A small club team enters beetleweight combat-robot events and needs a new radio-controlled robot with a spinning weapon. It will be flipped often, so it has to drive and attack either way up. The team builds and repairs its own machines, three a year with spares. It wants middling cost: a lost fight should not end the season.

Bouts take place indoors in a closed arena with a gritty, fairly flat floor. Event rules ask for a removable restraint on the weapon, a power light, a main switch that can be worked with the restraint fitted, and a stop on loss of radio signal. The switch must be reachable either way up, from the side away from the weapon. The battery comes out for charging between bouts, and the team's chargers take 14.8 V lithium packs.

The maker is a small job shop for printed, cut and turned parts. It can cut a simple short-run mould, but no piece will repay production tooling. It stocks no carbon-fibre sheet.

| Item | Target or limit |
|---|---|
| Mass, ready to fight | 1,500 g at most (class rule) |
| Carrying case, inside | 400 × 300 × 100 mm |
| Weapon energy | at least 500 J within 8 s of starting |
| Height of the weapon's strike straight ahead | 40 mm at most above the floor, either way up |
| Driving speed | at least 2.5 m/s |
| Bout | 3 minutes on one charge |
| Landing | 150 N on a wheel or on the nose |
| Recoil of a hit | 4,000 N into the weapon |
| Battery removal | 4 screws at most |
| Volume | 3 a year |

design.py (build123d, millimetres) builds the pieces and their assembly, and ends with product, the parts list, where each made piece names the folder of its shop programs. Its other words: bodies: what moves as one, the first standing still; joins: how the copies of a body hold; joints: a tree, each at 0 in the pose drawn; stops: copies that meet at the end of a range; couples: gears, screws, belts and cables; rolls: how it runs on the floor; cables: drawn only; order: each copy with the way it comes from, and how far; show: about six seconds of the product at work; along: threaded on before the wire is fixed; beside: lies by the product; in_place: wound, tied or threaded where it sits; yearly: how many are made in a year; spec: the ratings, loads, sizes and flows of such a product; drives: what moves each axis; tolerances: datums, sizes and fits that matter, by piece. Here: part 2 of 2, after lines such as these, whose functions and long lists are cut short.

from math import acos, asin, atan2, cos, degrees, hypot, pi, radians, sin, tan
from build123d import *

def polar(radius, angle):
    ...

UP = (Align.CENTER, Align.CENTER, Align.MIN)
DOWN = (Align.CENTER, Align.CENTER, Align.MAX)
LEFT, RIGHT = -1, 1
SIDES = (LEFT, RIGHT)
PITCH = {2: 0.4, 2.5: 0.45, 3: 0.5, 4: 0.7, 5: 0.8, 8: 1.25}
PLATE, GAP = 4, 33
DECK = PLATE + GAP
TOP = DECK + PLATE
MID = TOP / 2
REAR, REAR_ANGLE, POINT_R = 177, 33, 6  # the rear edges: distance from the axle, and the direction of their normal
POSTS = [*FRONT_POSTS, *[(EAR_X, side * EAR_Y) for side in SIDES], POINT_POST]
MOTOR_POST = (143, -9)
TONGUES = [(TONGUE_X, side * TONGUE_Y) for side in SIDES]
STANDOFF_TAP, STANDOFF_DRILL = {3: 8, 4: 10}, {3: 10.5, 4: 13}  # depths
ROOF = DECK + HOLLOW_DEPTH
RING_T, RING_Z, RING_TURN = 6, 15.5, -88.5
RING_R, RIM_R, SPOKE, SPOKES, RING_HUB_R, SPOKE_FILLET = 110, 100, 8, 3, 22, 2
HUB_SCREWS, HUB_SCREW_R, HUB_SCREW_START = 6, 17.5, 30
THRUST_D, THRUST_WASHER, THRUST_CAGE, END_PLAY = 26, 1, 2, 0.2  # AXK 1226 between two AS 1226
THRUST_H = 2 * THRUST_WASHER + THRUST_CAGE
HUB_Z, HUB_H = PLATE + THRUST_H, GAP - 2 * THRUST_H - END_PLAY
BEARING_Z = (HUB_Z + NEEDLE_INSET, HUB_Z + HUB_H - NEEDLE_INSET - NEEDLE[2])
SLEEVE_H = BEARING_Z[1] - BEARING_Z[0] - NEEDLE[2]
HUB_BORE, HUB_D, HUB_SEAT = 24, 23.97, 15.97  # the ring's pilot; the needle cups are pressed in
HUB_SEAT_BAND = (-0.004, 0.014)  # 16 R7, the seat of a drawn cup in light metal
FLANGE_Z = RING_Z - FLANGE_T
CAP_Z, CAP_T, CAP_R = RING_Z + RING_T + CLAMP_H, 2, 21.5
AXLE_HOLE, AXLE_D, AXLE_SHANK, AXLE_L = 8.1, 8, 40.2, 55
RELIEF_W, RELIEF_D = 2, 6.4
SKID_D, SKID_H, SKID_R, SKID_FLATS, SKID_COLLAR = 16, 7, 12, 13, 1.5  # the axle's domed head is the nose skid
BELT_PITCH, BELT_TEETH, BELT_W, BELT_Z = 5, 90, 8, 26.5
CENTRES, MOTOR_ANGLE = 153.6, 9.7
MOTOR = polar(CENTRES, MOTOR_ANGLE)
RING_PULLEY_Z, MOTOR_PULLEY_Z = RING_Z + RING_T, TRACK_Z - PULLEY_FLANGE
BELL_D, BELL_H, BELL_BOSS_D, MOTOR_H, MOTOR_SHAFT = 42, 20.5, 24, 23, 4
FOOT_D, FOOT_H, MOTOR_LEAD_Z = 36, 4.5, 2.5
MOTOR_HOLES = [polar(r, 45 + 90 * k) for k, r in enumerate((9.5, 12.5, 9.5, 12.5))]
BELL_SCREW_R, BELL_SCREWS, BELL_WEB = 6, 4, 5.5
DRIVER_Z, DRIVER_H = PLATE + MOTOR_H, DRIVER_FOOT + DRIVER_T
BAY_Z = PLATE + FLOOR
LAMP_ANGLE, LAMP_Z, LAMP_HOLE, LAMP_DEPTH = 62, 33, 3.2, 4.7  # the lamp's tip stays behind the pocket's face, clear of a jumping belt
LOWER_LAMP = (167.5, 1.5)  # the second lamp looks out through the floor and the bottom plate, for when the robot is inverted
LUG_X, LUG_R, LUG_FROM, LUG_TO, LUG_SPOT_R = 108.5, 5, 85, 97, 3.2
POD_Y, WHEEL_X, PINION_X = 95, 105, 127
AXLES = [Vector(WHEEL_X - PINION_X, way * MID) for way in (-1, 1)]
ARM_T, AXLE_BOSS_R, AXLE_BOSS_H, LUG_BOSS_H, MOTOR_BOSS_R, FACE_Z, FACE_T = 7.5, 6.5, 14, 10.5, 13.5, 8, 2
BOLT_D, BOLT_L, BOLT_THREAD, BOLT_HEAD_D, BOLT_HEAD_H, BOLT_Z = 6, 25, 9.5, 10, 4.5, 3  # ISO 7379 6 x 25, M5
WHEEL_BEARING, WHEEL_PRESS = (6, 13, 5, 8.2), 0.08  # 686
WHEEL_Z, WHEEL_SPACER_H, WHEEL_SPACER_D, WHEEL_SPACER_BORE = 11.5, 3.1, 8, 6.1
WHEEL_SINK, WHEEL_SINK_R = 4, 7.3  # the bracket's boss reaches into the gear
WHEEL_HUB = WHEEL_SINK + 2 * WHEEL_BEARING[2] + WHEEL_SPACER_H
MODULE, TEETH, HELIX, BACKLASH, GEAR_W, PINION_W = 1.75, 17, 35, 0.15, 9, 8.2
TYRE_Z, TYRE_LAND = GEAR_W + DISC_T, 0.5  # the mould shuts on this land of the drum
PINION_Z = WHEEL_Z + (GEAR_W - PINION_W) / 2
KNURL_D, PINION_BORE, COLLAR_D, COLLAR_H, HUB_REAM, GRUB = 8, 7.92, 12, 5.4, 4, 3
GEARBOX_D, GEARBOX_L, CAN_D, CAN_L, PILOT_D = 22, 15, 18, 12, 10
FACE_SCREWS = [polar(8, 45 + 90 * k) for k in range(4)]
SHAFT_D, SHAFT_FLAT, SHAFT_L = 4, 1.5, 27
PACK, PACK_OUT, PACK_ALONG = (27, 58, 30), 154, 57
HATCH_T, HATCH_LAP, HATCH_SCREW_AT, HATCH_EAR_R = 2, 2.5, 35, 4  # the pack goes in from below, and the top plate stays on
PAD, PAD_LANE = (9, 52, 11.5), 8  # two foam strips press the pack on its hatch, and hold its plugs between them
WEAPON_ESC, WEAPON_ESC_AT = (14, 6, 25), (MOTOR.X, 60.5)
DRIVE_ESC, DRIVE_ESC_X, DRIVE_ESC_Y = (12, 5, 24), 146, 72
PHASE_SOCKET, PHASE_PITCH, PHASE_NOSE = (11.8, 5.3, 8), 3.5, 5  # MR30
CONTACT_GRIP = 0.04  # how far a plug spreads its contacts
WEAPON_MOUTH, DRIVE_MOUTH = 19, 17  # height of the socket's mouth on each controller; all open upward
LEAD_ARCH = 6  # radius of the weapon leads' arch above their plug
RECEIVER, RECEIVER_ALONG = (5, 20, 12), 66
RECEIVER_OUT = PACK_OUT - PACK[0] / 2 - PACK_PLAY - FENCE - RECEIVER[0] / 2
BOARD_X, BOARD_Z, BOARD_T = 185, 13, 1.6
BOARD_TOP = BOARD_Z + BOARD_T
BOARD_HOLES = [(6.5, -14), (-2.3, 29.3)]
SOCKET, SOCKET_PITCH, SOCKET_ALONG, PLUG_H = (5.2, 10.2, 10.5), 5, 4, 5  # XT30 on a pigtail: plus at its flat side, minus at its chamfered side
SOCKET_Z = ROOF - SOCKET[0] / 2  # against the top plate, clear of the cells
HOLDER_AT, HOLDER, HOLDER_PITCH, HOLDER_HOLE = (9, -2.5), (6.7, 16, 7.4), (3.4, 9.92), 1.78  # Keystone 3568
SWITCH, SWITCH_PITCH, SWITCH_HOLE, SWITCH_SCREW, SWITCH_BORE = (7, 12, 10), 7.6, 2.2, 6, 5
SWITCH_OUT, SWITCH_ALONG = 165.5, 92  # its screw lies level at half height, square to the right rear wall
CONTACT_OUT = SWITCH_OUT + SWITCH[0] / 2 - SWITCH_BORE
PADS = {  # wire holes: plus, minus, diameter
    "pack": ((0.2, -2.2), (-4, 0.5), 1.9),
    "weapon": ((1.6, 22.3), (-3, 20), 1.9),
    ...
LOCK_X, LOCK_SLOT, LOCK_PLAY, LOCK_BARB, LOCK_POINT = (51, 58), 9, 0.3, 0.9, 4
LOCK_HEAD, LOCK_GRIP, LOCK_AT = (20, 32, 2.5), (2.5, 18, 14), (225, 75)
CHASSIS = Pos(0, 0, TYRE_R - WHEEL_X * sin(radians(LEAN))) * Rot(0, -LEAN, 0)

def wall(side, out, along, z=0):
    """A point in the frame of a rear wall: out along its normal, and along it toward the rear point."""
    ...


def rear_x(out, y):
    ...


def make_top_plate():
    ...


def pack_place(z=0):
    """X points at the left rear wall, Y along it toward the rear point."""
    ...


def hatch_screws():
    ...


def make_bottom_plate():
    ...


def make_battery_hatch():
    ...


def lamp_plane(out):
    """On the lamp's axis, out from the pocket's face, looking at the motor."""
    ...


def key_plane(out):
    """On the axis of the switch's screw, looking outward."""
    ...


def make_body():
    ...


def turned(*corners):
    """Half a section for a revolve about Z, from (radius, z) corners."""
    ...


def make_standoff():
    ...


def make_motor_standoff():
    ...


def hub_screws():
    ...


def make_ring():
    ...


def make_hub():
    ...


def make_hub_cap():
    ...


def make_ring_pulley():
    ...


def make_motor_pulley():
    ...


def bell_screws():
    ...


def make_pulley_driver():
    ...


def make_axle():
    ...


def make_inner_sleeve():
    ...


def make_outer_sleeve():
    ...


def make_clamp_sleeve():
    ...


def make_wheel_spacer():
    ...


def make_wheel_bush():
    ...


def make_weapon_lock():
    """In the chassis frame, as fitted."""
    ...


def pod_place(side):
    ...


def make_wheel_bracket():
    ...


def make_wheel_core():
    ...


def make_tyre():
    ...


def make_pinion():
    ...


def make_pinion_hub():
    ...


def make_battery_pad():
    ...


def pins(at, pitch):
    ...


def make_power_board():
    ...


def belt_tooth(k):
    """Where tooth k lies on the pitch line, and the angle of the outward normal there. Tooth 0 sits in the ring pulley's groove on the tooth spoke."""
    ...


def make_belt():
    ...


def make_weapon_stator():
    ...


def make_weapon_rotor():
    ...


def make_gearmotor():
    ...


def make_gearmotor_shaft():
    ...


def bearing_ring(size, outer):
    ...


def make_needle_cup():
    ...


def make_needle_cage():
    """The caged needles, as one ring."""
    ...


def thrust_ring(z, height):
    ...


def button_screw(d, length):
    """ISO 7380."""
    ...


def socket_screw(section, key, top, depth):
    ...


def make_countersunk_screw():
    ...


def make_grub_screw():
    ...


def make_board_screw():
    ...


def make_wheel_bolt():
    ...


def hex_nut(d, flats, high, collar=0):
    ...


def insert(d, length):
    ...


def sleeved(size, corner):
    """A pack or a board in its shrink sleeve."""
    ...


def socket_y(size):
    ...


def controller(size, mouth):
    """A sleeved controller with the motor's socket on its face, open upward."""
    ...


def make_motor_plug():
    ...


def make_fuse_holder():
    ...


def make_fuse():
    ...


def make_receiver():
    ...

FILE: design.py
def make_switch():
    with BuildPart() as switch:
        Box(*SWITCH, align=UP)
        with Locations(pins((0, 0), SWITCH_PITCH)):
            Cylinder(SWITCH_HOLE / 2 - 0.1, BOARD_T + 1, align=DOWN)
        with Locations(Plane.YZ.offset(SWITCH[0] / 2) * Pos(0, MID - BOARD_TOP)):
            Cylinder(1.5, SWITCH_BORE, align=DOWN, mode=Mode.SUBTRACT)
    return switch.part


def make_switch_screw():
    """Run down, it bridges the switch's contacts."""
    return socket_screw(turned((0, 0), (1.5, 0), (1.5, SWITCH_SCREW), (2.75, SWITCH_SCREW), (2.75, SWITCH_SCREW + 3), (0, SWITCH_SCREW + 3)), 2.5, SWITCH_SCREW + 3, 2)


def make_battery_socket():
    with BuildPart() as socket:
        Box(*SOCKET, align=UP)
        chamfer(socket.edges().filter_by(Axis.Z).group_by(Axis.Y)[-1], 1.2)
        with Locations((0, -0.3, SOCKET[2])):
            Box(SOCKET[0] - 1.6 - CONTACT_GRIP, SOCKET[1] - 2.2, 6, align=DOWN, mode=Mode.SUBTRACT)
    return socket.part


def make_battery_plug():
    with BuildPart() as plug:
        Box(*SOCKET[:2], PLUG_H, align=UP)
        chamfer(plug.edges().filter_by(Axis.Z).group_by(Axis.Y)[-1], 1.2)
        with Locations((0, -0.3)):
            Box(SOCKET[0] - 1.6, SOCKET[1] - 2.2, 5.8, align=DOWN)
    return plug.part


def make_lamp():
    with BuildPart() as lamp:
        Cylinder(1.5, 5.16, align=UP)
        fillet(lamp.edges().sort_by(Axis.Z)[-1], 1.4)
        Cylinder(1.9, 1, align=UP)
        with GridLocations(2.5, 0, 2, 1):
            Box(0.5, 0.5, 4, align=DOWN)
    return lamp.part


# Places
def on(x, y, z):
    return CHASSIS * Pos(x, y, z)


def mesh_turn(axle):
    """The turn that puts a wheel's teeth into the pinion's gaps."""
    toward = degrees(atan2(axle.Y, axle.X))
    return 2 * toward + 180 - 180 / TEETH


FLIP = Rot(180, 0, 0)
ROTOR = CHASSIS * Rot(0, 0, RING_TURN)
MOTOR_TURN = MOTOR_ANGLE + min((angle for _, angle in map(belt_tooth, range(BELT_TEETH))), key=abs)
BELL = on(MOTOR.X, MOTOR.Y, 0) * Rot(0, 0, MOTOR_TURN)
THRUSTS = [on(0, 0, PLATE), on(0, 0, HUB_Z + HUB_H + THRUST_H) * FLIP]
PODS = [CHASSIS * pod_place(side) for side in SIDES]
WHEEL_NAMES = ["left wheel", "left upper wheel", "right wheel", "right upper wheel"]
WHEEL_AXLES = [(pod, axle) for pod, side in zip(PODS, SIDES) for axle in AXLES[::-side]]
WHEELS = [pod * Pos(axle) * Rot(0, 0, mesh_turn(axle)) for pod, axle in WHEEL_AXLES]
WHEEL_BEARINGS = [wheel * Pos(0, 0, WHEEL_Z + z) for wheel in WHEELS for z in (WHEEL_SINK, WHEEL_HUB - WHEEL_BEARING[2])]
LUGS = [pod * Pos(LUG_X - PINION_X, 0, -POD_Y) for pod in PODS]
PACK_PLACE = CHASSIS * pack_place()
SOCKET_FRAME = pack_place() * Plane((0, SOCKET_ALONG, SOCKET_Z), x_dir=(0, 0, 1), z_dir=(0, -1, 0)).location
WEAPON_ESC_PLACE = on(*WEAPON_ESC_AT, BAY_Z)
DRIVE_ESC_PLACES = [on(DRIVE_ESC_X, side * DRIVE_ESC_Y, BAY_Z) * Rot(0, 0, 90 - 90 * side) for side in SIDES]
LAMP_FRAME = lamp_plane(LAMP_DEPTH + 1)
BOARD = on(BOARD_X, 0, BOARD_Z)
KEY = CHASSIS * key_plane(CONTACT_OUT).location

if __name__ == "__main__":
    standoff_m3, bracket, core, tyre, pinion, pinion_hub = make_standoff(), make_wheel_bracket(), make_wheel_core(), make_tyre(), make_pinion(), make_pinion_hub()
    wheel_bush, wheel_spacer, gearmotor, gearmotor_shaft, wheel_bolt = make_wheel_bush(), make_wheel_spacer(), make_gearmotor(), make_gearmotor_shaft(), make_wheel_bolt()
    hub_inner, hub_outer, wheel_inner, wheel_outer = make_needle_cage(), make_needle_cup(), bearing_ring(WHEEL_BEARING, False), bearing_ring(WHEEL_BEARING, True)
    thrust_washer, thrust_race, clamp_sleeve, pad = thrust_ring(0, THRUST_WASHER), thrust_ring(THRUST_WASHER, THRUST_CAGE + THRUST_WASHER), make_clamp_sleeve(), make_battery_pad()
    plate_screw, long_screw, hub_screw, motor_screw, cross_bolt, face_screw = (button_screw(*size) for size in ((3, 10), (4, 12), (4, 28), (3, 8), (3, 20), (2.5, 5)))
    flush_screw, grub_screw, board_screw = make_countersunk_screw(), make_grub_screw(), make_board_screw()
    hub_nut, wheel_nut, pod_insert, board_insert = hex_nut(4, 7, 3.2, 1.8), hex_nut(5, 8, 4.7, 1.5), insert(3, 6), insert(2, 3)
    drive_esc, motor_plug, lamp = controller(DRIVE_ESC, DRIVE_MOUTH), make_motor_plug(), make_lamp()
    assembly = Compound(children=[
        CHASSIS * make_bottom_plate(),  # Bottom plate-1
        on(0, 0, DECK) * make_top_plate(),  # Top plate-1
        CHASSIS * make_body(),  # Body-1
        *[on(x, y, PLATE) * standoff_m3 for x, y in POSTS],  # Standoff
        on(*MOTOR_POST, PLATE) * make_motor_standoff(),  # Motor standoff-1
        *[on(x, y, 0) * FLIP * plate_screw for x, y in POSTS + TONGUES],  # Plate screw
        *[on(x, y, TOP) * plate_screw for x, y in TONGUES],  # Plate screw
        *[on(x, y, TOP) * flush_screw for x, y in POSTS],  # Flush screw
        on(*MOTOR_POST, 0) * FLIP * long_screw,  # Standoff screw-1
        on(*MOTOR_POST, TOP) * long_screw,  # Standoff screw-2
        CHASSIS * make_axle(),  # Axle-1
        on(0, 0, TOP) * Rot(0, 0, 25) * hex_nut(8, 13, 6.8, 2.4),  # Axle nut-1
        on(0, 0, PLATE) * make_inner_sleeve(),  # Inner sleeve-1
        *[place * thrust_washer for place in THRUSTS],  # Thrust washer
        *[place * thrust_race for place in THRUSTS],  # Thrust race
        on(0, 0, BEARING_Z[1] - SLEEVE_H) * make_outer_sleeve(),  # Outer sleeve-1
        *[on(0, 0, z) * hub_inner for z in BEARING_Z],  # Hub bearing inner
        *[on(0, 0, z) * hub_outer for z in BEARING_Z],  # Hub bearing outer
        ROTOR * Pos(0, 0, HUB_Z) * make_hub(),  # Hub-1
        ROTOR * Pos(0, 0, RING_Z) * make_ring(),  # Ring-1
        ROTOR * Pos(0, 0, RING_PULLEY_Z) * make_ring_pulley(),  # Ring pulley-1
        *[ROTOR * Pos(at.X, at.Y, RING_PULLEY_Z) * clamp_sleeve for at in hub_screws()],  # Clamp sleeve
        ROTOR * Pos(0, 0, CAP_Z) * make_hub_cap(),  # Hub cap-1
        *[ROTOR * Pos(at.X, at.Y, CAP_Z + CAP_T) * hub_screw for at in hub_screws()],  # Hub screw
        *[ROTOR * Pos(at.X, at.Y, FLANGE_Z) * FLIP * hub_nut for at in hub_screws()],  # Hub nut
        on(0, 0, BELT_Z) * Rot(0, 0, MOTOR_ANGLE) * make_belt(),  # Belt-1
        on(MOTOR.X, MOTOR.Y, PLATE) * make_weapon_stator(),  # Weapon motor stator-1
        BELL * Pos(0, 0, PLATE) * make_weapon_rotor(),  # Weapon motor rotor-1
        BELL * Pos(0, 0, MOTOR_PULLEY_Z) * make_motor_pulley(),  # Motor pulley-1
        BELL * Pos(0, 0, DRIVER_Z) * make_pulley_driver(),  # Pulley driver-1
        *[BELL * Pos(at.X, at.Y, DRIVER_Z + DRIVER_H) * plate_screw for at in bell_screws()],  # Pulley screw
        *[on(*(MOTOR + at)) * FLIP * motor_screw for at in MOTOR_HOLES],  # Motor screw
        *[pod * bracket for pod in PODS],  # Wheel bracket
        *[lug * Pos(0, 0, LUG_TO) * FLIP * pod_insert for lug in LUGS],  # Pod insert
        *[on(x, y, z) * turn * pod_insert for x, y in TONGUES for z, turn in ((PLATE, FLIP), (DECK, Rot()))],  # Pod insert
        *[lug * Pos(0, 0, LUG_FROM) * FLIP * cross_bolt for lug in LUGS],  # Cross bolt
        *[pod * Pos(0, 0, FACE_Z) * gearmotor for pod in PODS],  # Gearmotor
        *[pod * Pos(0, 0, FACE_Z) * gearmotor_shaft for pod in PODS],  # Gearmotor shaft
        *[pod * Pos(at.X, at.Y, FACE_Z + FACE_T) * face_screw for pod in PODS for at in FACE_SCREWS],  # Gearmotor screw
        *[pod * Pos(0, 0, PINION_Z) * pinion for pod in PODS],  # Pinion
        *[pod * Pos(0, 0, PINION_Z) * pinion_hub for pod in PODS],  # Pinion hub
        *[pod * Pos(SHAFT_FLAT + 4, 0, PINION_Z + PINION_W + COLLAR_H / 2) * Rot(0, 90, 0) * grub_screw for pod in PODS],  # Grub screw
        *[wheel * Pos(0, 0, WHEEL_Z) * core for wheel in WHEELS],  # Wheel core
        *[wheel * Pos(0, 0, WHEEL_Z + TYRE_Z) * tyre for wheel in WHEELS],  # Tyre
        *[place * wheel_inner for place in WHEEL_BEARINGS],  # Wheel bearing inner
        *[place * wheel_outer for place in WHEEL_BEARINGS],  # Wheel bearing outer
        *[wheel * Pos(0, 0, BOLT_Z) * wheel_bush for wheel in WHEELS],  # Wheel bush
        *[wheel * Pos(0, 0, WHEEL_Z + WHEEL_SINK + WHEEL_BEARING[2]) * wheel_spacer for wheel in WHEELS],  # Wheel spacer
        *[wheel * Pos(0, 0, BOLT_Z) * FLIP * wheel_bolt for wheel in WHEELS],  # Wheel bolt
        *[wheel * Pos(0, 0, WHEEL_Z + WHEEL_HUB) * wheel_nut for wheel in WHEELS],  # Wheel nut
        PACK_PLACE * sleeved(PACK, 2.5),  # Battery-1
        *[PACK_PLACE * Pos(side * (PAD_LANE + PAD[0]) / 2, 0, ROOF - PAD[2]) * pad for side in SIDES],  # Battery pad
        PACK_PLACE * Pos(0, 0, -HATCH_T) * make_battery_hatch(),  # Battery hatch-1
        *[on(at.X, at.Y, PLATE) * FLIP * pod_insert for at in hatch_screws()],  # Hatch insert
        *[on(at.X, at.Y, -HATCH_T) * FLIP * plate_screw for at in hatch_screws()],  # Hatch screw
        BOARD * make_power_board(),  # Power board-1
        *[BOARD * Pos(x, y, 0) * board_insert for x, y in BOARD_HOLES],  # Board insert
        *[BOARD * Pos(x, y, BOARD_T) * board_screw for x, y in BOARD_HOLES],  # Board screw
        CHASSIS * Pos(wall(RIGHT, SWITCH_OUT, SWITCH_ALONG, BOARD_TOP)) * Rot(0, 0, REAR_ANGLE) * make_switch(),  # Main switch-1
        KEY * make_switch_screw(),  # Main switch screw-1
        CHASSIS * SOCKET_FRAME * make_battery_socket(),  # Battery socket-1
        CHASSIS * SOCKET_FRAME * Pos(0, 0, SOCKET[2]) * make_battery_plug(),  # Battery plug-1
        BOARD * Pos(*HOLDER_AT, BOARD_T) * make_fuse_holder(),  # Fuse holder-1
        BOARD * Pos(*HOLDER_AT, BOARD_T + HOLDER[2]) * make_fuse(),  # Fuse-1
        WEAPON_ESC_PLACE * controller(WEAPON_ESC, WEAPON_MOUTH),  # Weapon controller-1
        *[place * drive_esc for place in DRIVE_ESC_PLACES],  # Drive controller
        *[place * Pos(0, socket_y(DRIVE_ESC), DRIVE_MOUTH) * motor_plug for place in DRIVE_ESC_PLACES],  # Motor plug
        WEAPON_ESC_PLACE * Pos(0, socket_y(WEAPON_ESC), WEAPON_MOUTH) * motor_plug,  # Motor plug-3
        CHASSIS * Pos(wall(LEFT, RECEIVER_OUT, RECEIVER_ALONG, BAY_Z)) * Rot(0, 0, -REAR_ANGLE) * make_receiver(),  # Receiver-1
        CHASSIS * LAMP_FRAME.location * lamp,  # Power lamp-1
        on(*LOWER_LAMP, BAY_Z + 1) * Rot(0, 0, 90) * FLIP * lamp,  # Power lamp-2
        Pos(*LOCK_AT, -LOCK_X[0]) * Rot(0, -90, 0) * make_weapon_lock(),  # Weapon lock-1
    ])


def point(x, y, z, frame=CHASSIS):
    return [round(v, 3) for v in (frame * Pos(x, y, z)).position]


def way(x, y, z, frame=CHASSIS):
    return [round(v, 6) for v in (frame * Pos(x, y, z)).position - frame.position]


def copies(name, *numbers):
    return [f"{name}-{n}" for n in numbers]


def every(name, count):
    return copies(name, *range(1, count + 1))


def lead(d, colour, *corners):
    """A silicone wire from corner to corner, bent round each at 3.3 diameters."""
    corners = [Vector(c) for c in corners]
    runs = [(b - a).normalized() for a, b in zip(corners, corners[1:])]
    stations = [(corners[0], runs[0])]
    for corner, before, after in zip(corners[1:], runs, runs[1:]):
        half = radians(before.get_angle(after)) / 2
        back = 3.3 * d * tan(half)
        middle = corner + (after - before).normalized() * (3.3 * d * (1 / cos(half) - 1))
        stations += [(corner - before * back, before), (middle, (before + after).normalized()), (corner + after * back, after)]
    stations.append((corners[-1], runs[-1]))
    return {"d": d, "finish": f"{colour} rubber", "through": [["frame", point(*at), way(*along)] for at, along in stations]}


def from_pad(name, pole, z):
    """The first two corners of a wire that rises from the board."""
    x, y = PADS[name][pole]
    return (BOARD_X + x, y, BOARD_TOP), (BOARD_X + x, y, z)


def to_edge(side, out, x, y, z):
    """The last two corners of a wire that leaves the rear wall for a controller's edge."""
    return (rear_x(out, y), side * y, z), (x, side * y, z)


def round_pocket(radius, z, *angles):
    return [MOTOR + polar(radius, angle) + Vector(0, 0, z) for angle in angles]


def wiring():
    lane, inner_lane = REAR - 1.5, REAR - 6  # in the hollow of the rear walls
    weapon_edge = (WEAPON_ESC_AT[0] + WEAPON_ESC[0] / 2, WEAPON_ESC_AT[1])
    drive_edge = (DRIVE_ESC_X + DRIVE_ESC[0] / 2, DRIVE_ESC_Y + 1)
    radio = RECEIVER_ALONG + RECEIVER[1] / 2
    leads = []
    for pole, colour in enumerate(("red", "black")):
        out, z = PACK_OUT + SOCKET_PITCH * (0.5 - pole), SOCKET_Z  # red at the XT30's flat side, black at its chamfered side
        socket, plug = PACK_ALONG + SOCKET_ALONG, PACK_ALONG + SOCKET_ALONG - SOCKET[2] - PLUG_H
        leads += [
            lead(2.2, colour, wall(LEFT, out, PACK_ALONG - PACK[1] / 2 + 1, PACK[2]), wall(LEFT, out, plug - 9, z), wall(LEFT, out, plug, z)),
            lead(2.2, colour, *from_pad("pack", pole, z), wall(LEFT, out, socket, z)),
            lead(2.2, colour, *from_pad("weapon", pole, 28.5 - 2.7 * pole), wall(RIGHT, inner_lane + 0.5, 68, 28.5 - 2.7 * pole), *to_edge(RIGHT, inner_lane + 0.5, *weapon_edge, 28.5 - 2.7 * pole)),
            lead(1.6, colour, *from_pad("right", pole, 23 - 2.5 * pole), wall(RIGHT, lane, 68, 23 - 2.5 * pole), *to_edge(RIGHT, lane, *drive_edge, 23 - 2.5 * pole)),
            lead(1.6, colour, *from_pad("left", pole, 23 - 2.5 * pole), wall(LEFT, lane, 93, 23 - 2.5 * pole), *to_edge(LEFT, lane, *drive_edge, 23 - 2.5 * pole)),
            lead(1, colour, *from_pad("receiver", pole, 20 - 1.5 * pole), *round_pocket(28, 20 - 1.5 * pole, -48, -64), wall(LEFT, RECEIVER_OUT - 1, radio, 13 - 1.5 * pole)),
        ]
        leg, z = LAMP_FRAME.from_local_coords((1.25 - 2.5 * pole, 0, -3.5)), LAMP_Z + 1.25 - 2.5 * pole
        leads.append(lead(1, colour, *from_pad("lamp", pole, z), *round_pocket(30, z, -15, 10, 35), leg))
        x, y = PADS["lower lamp"][pole]
        leads.append(lead(1, colour, (BOARD_X + x, y, BOARD_Z), (BOARD_X + x, y, BAY_Z + 3.5), (LOWER_LAMP[0], y, BAY_Z + 3.5)))  # under the board
    for k in (-1, 0, 1):  # the weapon's leads arch over their controller and come down into the plug, clear of the top plate
        base = MOTOR + Vector(PHASE_PITCH * k, FOOT_D / 2 - 0.5, PLATE + MOTOR_LEAD_Z)
        end = Vector(base.X, WEAPON_ESC_AT[1] + socket_y(WEAPON_ESC), BAY_Z + WEAPON_MOUTH + PLUG_H)
        climb, crown = end.Y - 2 * LEAD_ARCH, end.Z + LEAD_ARCH
        leads.append(lead(1.8, "blue", base, (base.X, climb, base.Z), (base.X, climb, crown), (end.X, end.Y, crown), end))
        for side in SIDES:
            y, z, rise = side * (POD_Y + FACE_Z - GEARBOX_L - 2.5), MID - 1.6 * k, 142 + 1.6 * k
            pin = (DRIVE_ESC_X + PHASE_PITCH * k, side * (DRIVE_ESC_Y + socket_y(DRIVE_ESC)))
            leads.append(lead(1.2, "blue", (PINION_X + CAN_D / 2 - 0.2, y, z), (rise, y, z), (rise, y, 34), (*pin, 34), (*pin, BAY_Z + DRIVE_MOUTH + PLUG_H)))
    leads += [
        lead(1, "white", wall(LEFT, RECEIVER_OUT + 1, radio, 16), wall(LEFT, RECEIVER_OUT + 1, 91, 26), wall(LEFT, PACK_OUT, 91, 21), wall(LEFT, lane, 91, 17.5), *to_edge(LEFT, lane, *drive_edge, 17.5)),
        lead(1, "white", wall(LEFT, RECEIVER_OUT - 1, radio, 14.5), *round_pocket(27.7, 21.5, -64, -42, -20), *round_pocket(27.7, 17.5, 4), wall(RIGHT, lane, 60, 17.5), *to_edge(RIGHT, lane, *drive_edge, 17.5)),
        lead(1, "white", wall(LEFT, RECEIVER_OUT - 1, radio, 16), *round_pocket(27.7, 23, -64, -42, -20, 4), wall(RIGHT, inner_lane, 62, 23), *to_edge(RIGHT, inner_lane, *weapon_edge, 23)),
    ]
    return leads


def tapped(d, start, end, male=False):
    return {"male": male, "d": d, "pitch": PITCH[d], "from": list(start), "to": list(end)}


def made(name, material, finish, **more):
    return {name: {"folder": name.lower().replace(" ", "_"), "material": material, "finish": finish, **more}}


def put(names, direction, travel, frame=CHASSIS):
    return {"put": names, "from": way(*direction, frame), "travel": travel}


def bearing(name, n):
    return [f"{name} bearing inner-{n}", f"{name} bearing outer-{n}"]


ABOVE, BELOW = (0, 0, 1), (0, 0, -1)


def wheel_steps(n):
    wheel = WHEELS[n - 1]
    return {"group": f"wheel {n}", "steps": [
        {"put": [f"Wheel core-{n}"]}, put([f"Tyre-{n}"], ABOVE, 20, wheel),
        put(bearing("Wheel", 2 * n - 1), BELOW, 10, wheel), put([f"Wheel spacer-{n}"], ABOVE, 25, wheel), put(bearing("Wheel", 2 * n), ABOVE, 20, wheel)]}


def pod_steps(n):
    pod, wheels = PODS[n - 1], (2 * n - 1, 2 * n)
    return [*map(wheel_steps, wheels),
            {"group": f"pinion {n}", "steps": [{"put": [f"Pinion-{n}"]}, put([f"Pinion hub-{n}"], ABOVE, 12, pod)]},
            {"group": f"gears {n}", "steps": [  # herringbone teeth mesh only sideways, so the three go on as one set
                {"put": [f"@pinion {n}"]}, *[put([f"@wheel {k}"], tuple(WHEEL_AXLES[k - 1][1].normalized()), 35, pod) for k in wheels]]},
            {"group": f"pod {n}", "steps": [
                {"put": [f"Wheel bracket-{n}"]}, put([f"Pod insert-{n}"], BELOW, 25, pod), put([f"Pod insert-{2 * n + 1}"], BELOW, 20), put([f"Pod insert-{2 * n + 2}"], ABOVE, 20),
                put(copies("Wheel bush", *wheels), ABOVE, 15, pod),
                put([f"Gearmotor-{n}", f"Gearmotor shaft-{n}"], BELOW, 50, pod), put(copies("Gearmotor screw", *range(4 * n - 3, 4 * n + 1)), ABOVE, 35, pod),
                put([f"@gears {n}"], ABOVE, 30, pod), put([f"Grub screw-{n}"], (1, 0, 0), 20, pod),
                put(copies("Wheel bolt", *wheels), BELOW, 60, pod), put(copies("Wheel nut", *wheels), ABOVE, 15, pod)]}]


WEAPON_MOTOR = "brushless outrunner motor 3508, 620 rpm/V, 0.09 ohm, 14.8 V 22 A"
GEARMOTOR = "brushless gear motor 22 mm, 19:1, 2750 rpm/V, 14.8 V 5 A"
SWITCH_NAME = "screw power switch 40 A"
NEEDLE_NAME = "needle roller bearing HK 1210"
THRUST_NAME = "needle thrust bearing AXK 1226 with two washers AS 1226"

product = {
    "name": "Beetleweight ring spinner",
    "yearly": 3,
    "pieces": {
        **made("Top plate", "phenolic laminate", "#1c1c1e plastic"),
        **made("Bottom plate", "phenolic laminate", "#1c1c1e plastic"),
        **made("Battery hatch", "phenolic laminate", "#1c1c1e plastic"),
        **made("Body", "PA12", "#c8201e plastic"),
        **made("Standoff", "aluminium 6061-T6", "aluminium", threads=[tapped(3, (0, 0, z), (0, 0, abs(z - STANDOFF_TAP[3]))) for z in (0, GAP)]),
        **made("Motor standoff", "aluminium 6061-T6", "aluminium", threads=[tapped(4, (0, 0, z), (0, 0, abs(z - STANDOFF_TAP[4]))) for z in (0, GAP)]),
        **made("Ring", "wear steel 450 HB", "#56626e steel"),
        **made("Hub", "aluminium 7075-T6", "aluminium"),
        **made("Hub cap", "aluminium 6061-T6", "aluminium"),
        **made("Ring pulley", "PA12", "#24282c plastic"),
        **made("Motor pulley", "PA12", "#24282c plastic"),
        **made("Pulley driver", "aluminium 6061-T6", "#3a4248 steel"),
        **made("Axle", "alloy steel 42CrMo4", "zinc steel", threads=[tapped(AXLE_D, (0, 0, AXLE_L), (0, 0, AXLE_SHANK + RELIEF_W), True)]),
        **made("Clamp sleeve", "aluminium 7075-T6", "aluminium"),
        **made("Inner sleeve", "hardened shaft steel", "steel"),
        **made("Outer sleeve", "aluminium 7075-T6", "aluminium"),
        **made("Wheel bracket", "PA12", "#343c44 plastic"),
        **made("Wheel core", "PA12", "black plastic"),
        **made("Tyre", "TPU", "#5a6c7c rubber"),
        **made("Wheel bush", "aluminium 7075-T6", "aluminium"),
        **made("Wheel spacer", "aluminium 7075-T6", "aluminium"),
        **made("Pinion", "PA12", "black plastic"),
        **made("Pinion hub", "aluminium 7075-T6", "aluminium"),
        **made("Battery pad", "foam", "black foam"),
        **made("Power board", "FR4", "green plastic"),
        **made("Weapon lock", "PA12", "#ff7a00 plastic"),
        "Plate screw": {"bought": "ISO7380 M3x10", "finish": "blackened steel"},
        "Flush screw": {"bought": "ISO10642 M3x10", "finish": "blackened steel"},
        "Standoff screw": {"bought": "ISO7380 M4x12", "finish": "stainless steel"},
        "Axle nut": {"bought": "ISO7040 M8", "finish": "zinc steel"},
        "Hub screw": {"bought": "ISO7380 M4x28", "finish": "blackened steel"},
        "Hub nut": {"bought": "ISO10511 M4", "finish": "zinc steel"},
        "Pulley screw": {"bought": "ISO7380 M3x10", "finish": "blackened steel"},
        "Motor screw": {"bought": "ISO7380 M3x8"},
        "Hatch screw": {"bought": "ISO7380 M3x10", "finish": "stainless steel"},
        "Hatch insert": {"bought": "INSERT M3x6"},
        "Gearmotor screw": {"bought": "ISO7380 M2.5x5", "finish": "blackened steel"},
        "Cross bolt": {"bought": "ISO7380 M3x20", "finish": "stainless steel"},
        "Grub screw": {"bought": "ISO4026 M3x4"},
        "Board screw": {"bought": "ISO4762 M2x5"},
        "Pod insert": {"bought": "INSERT M3x6"},
        "Board insert": {"bought": "INSERT M2x3"},
        "Wheel nut": {"bought": "ISO7040 M5", "finish": "zinc steel"},
        "Wheel bolt": {"bought": "shoulder screw ISO 7379 6 x 25, M5", "material": "steel", "finish": "blackened steel", "grams": 9, "threads": [tapped(5, (0, 0, -BOLT_L), (0, 0, -BOLT_L - BOLT_THREAD), True)]},
        "Hub bearing inner": {"bought": NEEDLE_NAME, "material": "steel", "finish": "steel", "grams": 2.2},
        "Hub bearing outer": {"bought": NEEDLE_NAME, "material": "steel", "finish": "steel", "grams": 2.4},
        "Thrust washer": {"bought": THRUST_NAME, "material": "steel", "finish": "steel", "grams": 3},
        "Thrust race": {"bought": THRUST_NAME, "material": "steel", "finish": "steel", "grams": 6},
        "Wheel bearing inner": {"bought": "BEARING 686"},
        "Wheel bearing outer": {"bought": "BEARING 686"},
        "Belt": {"bought": "timing belt HTD 450-5M, 8 wide", "material": "rubber", "finish": "black rubber", "grams": 13},
        "Weapon motor stator": {"bought": WEAPON_MOTOR, "material": "steel", "finish": "black paint", "grams": 52, "threads": [tapped(3, at, at + Vector(0, 0, FOOT_H)) for at in MOTOR_HOLES]},
        "Weapon motor rotor": {"bought": WEAPON_MOTOR, "material": "steel", "finish": "black paint", "grams": 30,
                               "threads": [tapped(3, at + Vector(0, 0, MOTOR_H), at + Vector(0, 0, MOTOR_H - BELL_WEB)) for at in bell_screws()]},
        "Gearmotor": {"bought": GEARMOTOR, "material": "steel", "finish": "steel", "grams": 33, "threads": [tapped(2.5, at, at - Vector(0, 0, 5)) for at in FACE_SCREWS]},
        "Gearmotor shaft": {"bought": GEARMOTOR, "material": "steel", "finish": "blackened steel", "grams": 4},
        "Battery": {"bought": "LiPo battery pack 4S 14.8 V 850 mAh 75C, with XT30 and balance leads", "material": "plastic", "finish": "grey plastic", "grams": 96},
        "Battery socket": {"bought": "XT30 connector, male, 30 A", "material": "plastic", "finish": "yellow plastic", "grams": 1},
        "Battery plug": {"bought": "XT30 connector, female, 30 A", "material": "plastic", "finish": "yellow plastic", "grams": 1},
        "Motor plug": {"bought": "MR30 connector, 3 poles, 30 A", "material": "plastic", "finish": "yellow plastic", "grams": 1},
        "Fuse holder": {"bought": "mini blade fuse holder for boards, 30 A", "material": "plastic", "finish": "black plastic", "grams": 1.3},
        "Fuse": {"bought": "mini blade fuse 30 A 32 V", "material": "plastic", "finish": "green plastic", "grams": 0.6},
        "Main switch": {"bought": SWITCH_NAME, "material": "plastic", "finish": "white plastic", "grams": 1.5,
                        "threads": [tapped(3, (SWITCH[0] / 2, 0, MID - BOARD_TOP), (SWITCH[0] / 2 - SWITCH_BORE, 0, MID - BOARD_TOP))]},
        "Main switch screw": {"bought": SWITCH_NAME, "material": "steel", "finish": "blackened steel", "grams": 0.7, "threads": [tapped(3, (0, 0, 0), (0, 0, SWITCH_SCREW), True)]},
        "Weapon controller": {"bought": "brushless speed controller 40 A, 4S, with current and speed limits, low-voltage cut-off and MR30 socket", "material": "plastic", "finish": "black plastic", "grams": 8},
        "Drive controller": {"bought": "reversing brushless speed controller 20 A, 4S, with current limit, 0.5 s throttle ramp, low-voltage cut-off and MR30 socket", "material": "plastic", "finish": "blue plastic", "grams": 5},
        "Receiver": {"bought": "radio receiver 2.4 GHz, 4 channels with failsafe, 5 V 40 mA", "material": "plastic", "finish": "black plastic", "grams": 2},
        "Power lamp": {"bought": "LED 3", "finish": "#40c890 plastic"},
    },
    "bodies": {
        "frame": ["Bottom plate-1"],
        "ring": ["Ring-1", "Hub-1", "Hub cap-1", "Ring pulley-1", "Outer sleeve-1", *every("Hub bearing outer", 2), *every("Thrust race", 2),
                 *every("Clamp sleeve", HUB_SCREWS), *every("Hub screw", HUB_SCREWS), *every("Hub nut", HUB_SCREWS)],
        "switch screw": ["Main switch screw-1"],
        "weapon rotor": ["Weapon motor rotor-1", "Motor pulley-1", "Pulley driver-1", *every("Pulley screw", BELL_SCREWS)],
        **{f"{name} pinion": [f"Pinion-{n}", f"Pinion hub-{n}", f"Grub screw-{n}", f"Gearmotor shaft-{n}"] for n, name in enumerate(("left", "right"), 1)},
        **{name: [f"Wheel core-{n}", f"Tyre-{n}", *copies("Wheel bearing outer", 2 * n - 1, 2 * n)] for n, name in enumerate(WHEEL_NAMES, 1)},
    },
    # Screws without a nylon nut go in with thread locker, but for those of the hatch. The axle nut takes 5 N m, which the inner sleeve carries.
    "joins": [
        *[[name, "Hub-1", "press"] for name in every("Hub bearing outer", 2)],
        *[[f"Wheel bearing outer-{n}", f"Wheel core-{(n + 1) // 2}", "press"] for n in range(1, 9)],
        *[[f"Tyre-{n}", f"Wheel core-{n}", "overmould"] for n in range(1, 5)],
        *[[f"Pinion hub-{n}", f"Pinion-{n}", "press"] for n in (1, 2)],
        *[[f"Wheel bush-{n}", f"Wheel bracket-{(n + 1) // 2}", "press"] for n in range(1, 5)],
        *[[f"Pod insert-{k}", f"Wheel bracket-{n}", "press"] for n in (1, 2) for k in (n, 2 * n + 1, 2 * n + 2)],  # melted in
        *[[name, "Body-1", "press"] for name in (*every("Board insert", 2), *every("Hatch insert", 2))],  # melted in
        *[[name, "Body-1", "glue"] for name in ("Weapon controller-1", *every("Drive controller", 2), "Receiver-1", *every("Power lamp", 2))],  # tape that peels off, and hot melt on the lamps
        *[[name, "Power board-1", "solder"] for name in ("Main switch-1", "Fuse holder-1")],
        *[[plug, socket, "press"] for plug, socket in (  # pushed in by hand and held by their contacts
            ("Battery plug-1", "Battery socket-1"), ("Fuse-1", "Fuse holder-1"), *zip(every("Motor plug", 3), (*every("Drive controller", 2), "Weapon controller-1")))],
        *[[name, "Top plate-1", "glue"] for name in every("Battery pad", 2)],
    ],

    "joints": [
        {"name": "ring", "type": "hinge", "on": "frame", "moves": "ring", "at": point(0, 0, MID), "axis": way(*BELOW)},
        {"name": "weapon rotor", "type": "hinge", "on": "frame", "moves": "weapon rotor", "at": point(MOTOR.X, MOTOR.Y, MID), "axis": way(*BELOW)},
        *[{"name": f"{name} pinion", "type": "hinge", "on": "frame", "moves": f"{name} pinion", "at": point(0, 0, FACE_Z, pod), "axis": [0, -1, 0]} for name, pod in zip(("left", "right"), PODS)],
        *[{"name": name, "type": "hinge", "on": "frame", "moves": name, "at": point(0, 0, WHEEL_Z + WHEEL_HUB / 2, wheel), "axis": [0, -1, 0]} for name, wheel in zip(WHEEL_NAMES, WHEELS)],
        {"name": "main switch", "type": "screw", "pitch": PITCH[3], "on": "frame", "moves": "switch screw", "at": point(0, 0, 0, KEY), "axis": way(*ABOVE, KEY), "range": [0, 720]},
    ],
    "stops": [{"joint": "main switch", "at": 0, "between": ["Main switch screw-1", "Main switch-1"]}],
    "couples": [
        {"follows": "weapon rotor", "drive": "ring", "between": ["Motor pulley-1", "Ring pulley-1"], "belt": "Belt-1"},
        *[couple for n, name in enumerate(("left", "right"), 1) for couple in (
            {"follows": f"{name} pinion", "drive": f"{name} wheel", "ratio": -1, "between": [f"Pinion-{n}", f"Wheel core-{2 * n - 1}"]},
            {"follows": f"{name} upper wheel", "drive": f"{name} pinion", "ratio": -1, "between": [f"Wheel core-{2 * n}", f"Pinion-{n}"]})],
    ],
    # Ring: 15.4 mN m an ampere at 15 and 22 A, less 0.5 A idle, through 33:24 at 96%. Air drag is 0.15 N m at the controller's limit of 5,200 rpm;
    #   it stores 300 J after 4 s and 690 J after 6.5 s. The belt jumps its teeth on a hit.
    #   The motor loses 44 W in its windings during a spin-up and 11 W in all at speed: 3.4 kJ in a bout with six spin-ups, which it ends some 55 K warmer.
    # Wheels: 3.5 mN m an ampere at 3 and 5 A, less 0.3 A idle, through 19:1 and the pinion at 71%. The tyres slip at 0.09 N m, which is 2.3 A;
    #   a gearmotor loses about 4 W on average, and ends a bout some 40 K warmer. Its controller ramps the throttle over 0.5 s, so that the nose stays down.
    "drives": [
        {"joint": "ring", "by": ["Weapon motor stator-1", "Weapon motor rotor-1"], "rated": 0.3, "peak": 0.44, "speed": 31200},
        *[{"joint": f"{name} wheel", "by": [f"Gearmotor-{n}", f"Gearmotor shaft-{n}"], "rated": 0.125, "peak": 0.22, "speed": 10200} for n, name in enumerate(("left", "right"), 1)],
    ],
    "rolls": {"along": [-1, 0, 0], "wheels": [["left wheel", "Tyre-1"], ["right wheel", "Tyre-3"]]},
    "beside": ["Weapon lock-1"],
    "tolerances": {"Hub": {"features": [{"at": [0, 0, HUB_H / 2], "d": HUB_SEAT, "size": list(HUB_SEAT_BAND)}]}},
    # 14.8 V, 12 A mean, 25 A at the end of a spin-up with both tyres slipping: pack, XT30 (15 A steady, 30 A peak), 18 AWG pigtail, then the 30 A fuse and the main switch on the power board.
    # The switch cuts every drive; so do loss of signal and a pack under 3.2 V a cell.
    # The pack comes out through its hatch to be charged; the pigtail lets the XT30 follow, to be parted in the hands.
    #   Weapon motor, 22 A peak, 20 A from the pack: 40 A controller, 18 AWG supply pair, three phases through the slot in the motor pocket to their MR30 (15 A steady, 30 A peak).
    #   Gearmotors, 5 A peak each: a 20 A controller each, 22 AWG supply pair in the hollow of the rear wall, three 24 AWG phases to their plug.
    #   Two power lamps, 6 mA each: each through its own resistor on the board, 26 AWG pair.
    # 5 V, 40 mA: regulator on the board, 26 AWG pair to the receiver; one white signal lead from there to each controller.
    # Board, controllers and receiver are soldered into one loom, which lifts out whole.
    # The motors are sensorless and braked by their controllers: there are no encoders or brakes.
    "cables": wiring(),
    "order": [
        *pod_steps(1), *pod_steps(2),
        {"group": "rotor", "steps": [
            {"put": ["Hub-1"]}, put(bearing("Hub", 1), ABOVE, 30), put(["Outer sleeve-1"], ABOVE, 25), put(bearing("Hub", 2), ABOVE, 15),
            put(["Ring-1"], ABOVE, 25), put(["Ring pulley-1"], ABOVE, 20), put(every("Clamp sleeve", HUB_SCREWS), ABOVE, 20), put(["Hub cap-1"], ABOVE, 10),
            put(every("Hub screw", HUB_SCREWS), ABOVE, 35), put(every("Hub nut", HUB_SCREWS), BELOW, 10)]},
        {"group": "belted rotor", "steps": [{"put": ["@rotor"]}, put(["Motor pulley-1"], ABOVE, 15), {"put": ["Belt-1"], "in_place": "wound"}]},  # looped over both loose pulleys
        {"group": "board", "steps": [{"put": ["Power board-1"]}, put(["Main switch-1", "Main switch screw-1"], ABOVE, 15), put(["Fuse holder-1"], ABOVE, 10)]},
        {"group": "tub", "steps": [{"put": ["Body-1"]}, put(every("Board insert", 2), ABOVE, 40), put(every("Hatch insert", 2), BELOW, 10)]},
        {"group": "lid", "steps": [{"put": ["Top plate-1"]}, put(every("Battery pad", 2), BELOW, 15)]},
        {"group": "battery plugs", "steps": [{"put": ["Battery socket-1"]}, put(["Battery plug-1"], ABOVE, 10, CHASSIS * SOCKET_FRAME)]},
        {"put": ["Bottom plate-1"]}, put(["@tub"], ABOVE, 10),
        put([*every("Standoff", 5), "Motor standoff-1"], ABOVE, 40), put([*every("Plate screw", 5), "Standoff screw-1"], BELOW, 15),
        *[put([f"@pod {n}"], ABOVE, 40, pod) for n, pod in enumerate(PODS, 1)],
        *[put([f"Cross bolt-{n}"], BELOW, 30, pod) for n, pod in enumerate(PODS, 1)], put(copies("Plate screw", 6, 7), BELOW, 15),
        put(["Weapon motor stator-1", "Weapon motor rotor-1"], ABOVE, 40), put(every("Motor screw", 4), BELOW, 15),  # forward in its slots
        {"put": ["Power lamp-1"], "path": [way(*polar(LAMP_DEPTH, LAMP_ANGLE)), way(*polar(4, LAMP_ANGLE + 90)), way(0, 0, 15)]},
        put(["Power lamp-2"], ABOVE, 40),
        put(["@board"], ABOVE, 40), put(every("Board screw", 2), ABOVE, 40),
        put(["Weapon controller-1", *every("Drive controller", 2), "Receiver-1"], ABOVE, 40), put([*every("Motor plug", 3), "Fuse-1"], ABOVE, 30),
        put(["Axle-1"], BELOW, 60), put(["Inner sleeve-1"], ABOVE, 60), put(["Thrust washer-1", "Thrust race-1"], ABOVE, 60),
        put(["@belted rotor"], ABOVE, 60),  # the ring goes over its axle and the small pulley onto its motor, with the belt round both
        put(["Pulley driver-1"], ABOVE, 15), put(every("Pulley screw", BELL_SCREWS), ABOVE, 15), put(["Thrust washer-2", "Thrust race-2"], ABOVE, 30),
        put(["@lid"], ABOVE, 30), put([*every("Flush screw", 5), *copies("Plate screw", 8, 9), "Standoff screw-2"], ABOVE, 15),
        put(["Axle nut-1"], ABOVE, 20),  # the motor is then drawn back to tension the belt
        {"put": ["Weapon lock-1"], "from": list(ABOVE), "travel": 30},  # the lock is fitted and the switch screw backed out before the pack is plugged in
        put(["@battery plugs"], BELOW, 45), put(["Battery-1"], BELOW, 40), put(["Battery hatch-1"], BELOW, 10), put(every("Hatch screw", 2), BELOW, 15),
    ],
    "show": [
        {"move": {"ring": 540}, "seconds": 1.5},
        {"move": {"ring": 2160, "roll": 300}, "seconds": 2, "steady": True},
        {"move": {"ring": 3240, "roll": 100}, "seconds": 1.5, "steady": True},
        {"move": {"ring": 3960, "roll": 350}, "seconds": 1, "steady": True},
    ],
    "spec": {
        "grams": 1476, "volts": 14.8, "run_hours": 0.05,  # the mass is an estimate, just under the class limit of 1,500 g; a bout lasts three minutes
        "loads": [  # landings of 10 g on a wheel and on the skid, and the recoil of a hit on the tooth
            {"on": "Tyre-1", "newtons": 150, "way": [0, 0, 1]},
            {"on": "Axle-1", "newtons": 150, "way": [0, 0, 1], "at": point(0, 0, -SKID_H)},
            {"on": "Ring-1", "newtons": 4000, "way": way(-1, 0, 0, ROTOR), "at": point(RING_R, 0, RING_Z + RING_T / 2, ROTOR)},
        ],
    },
}
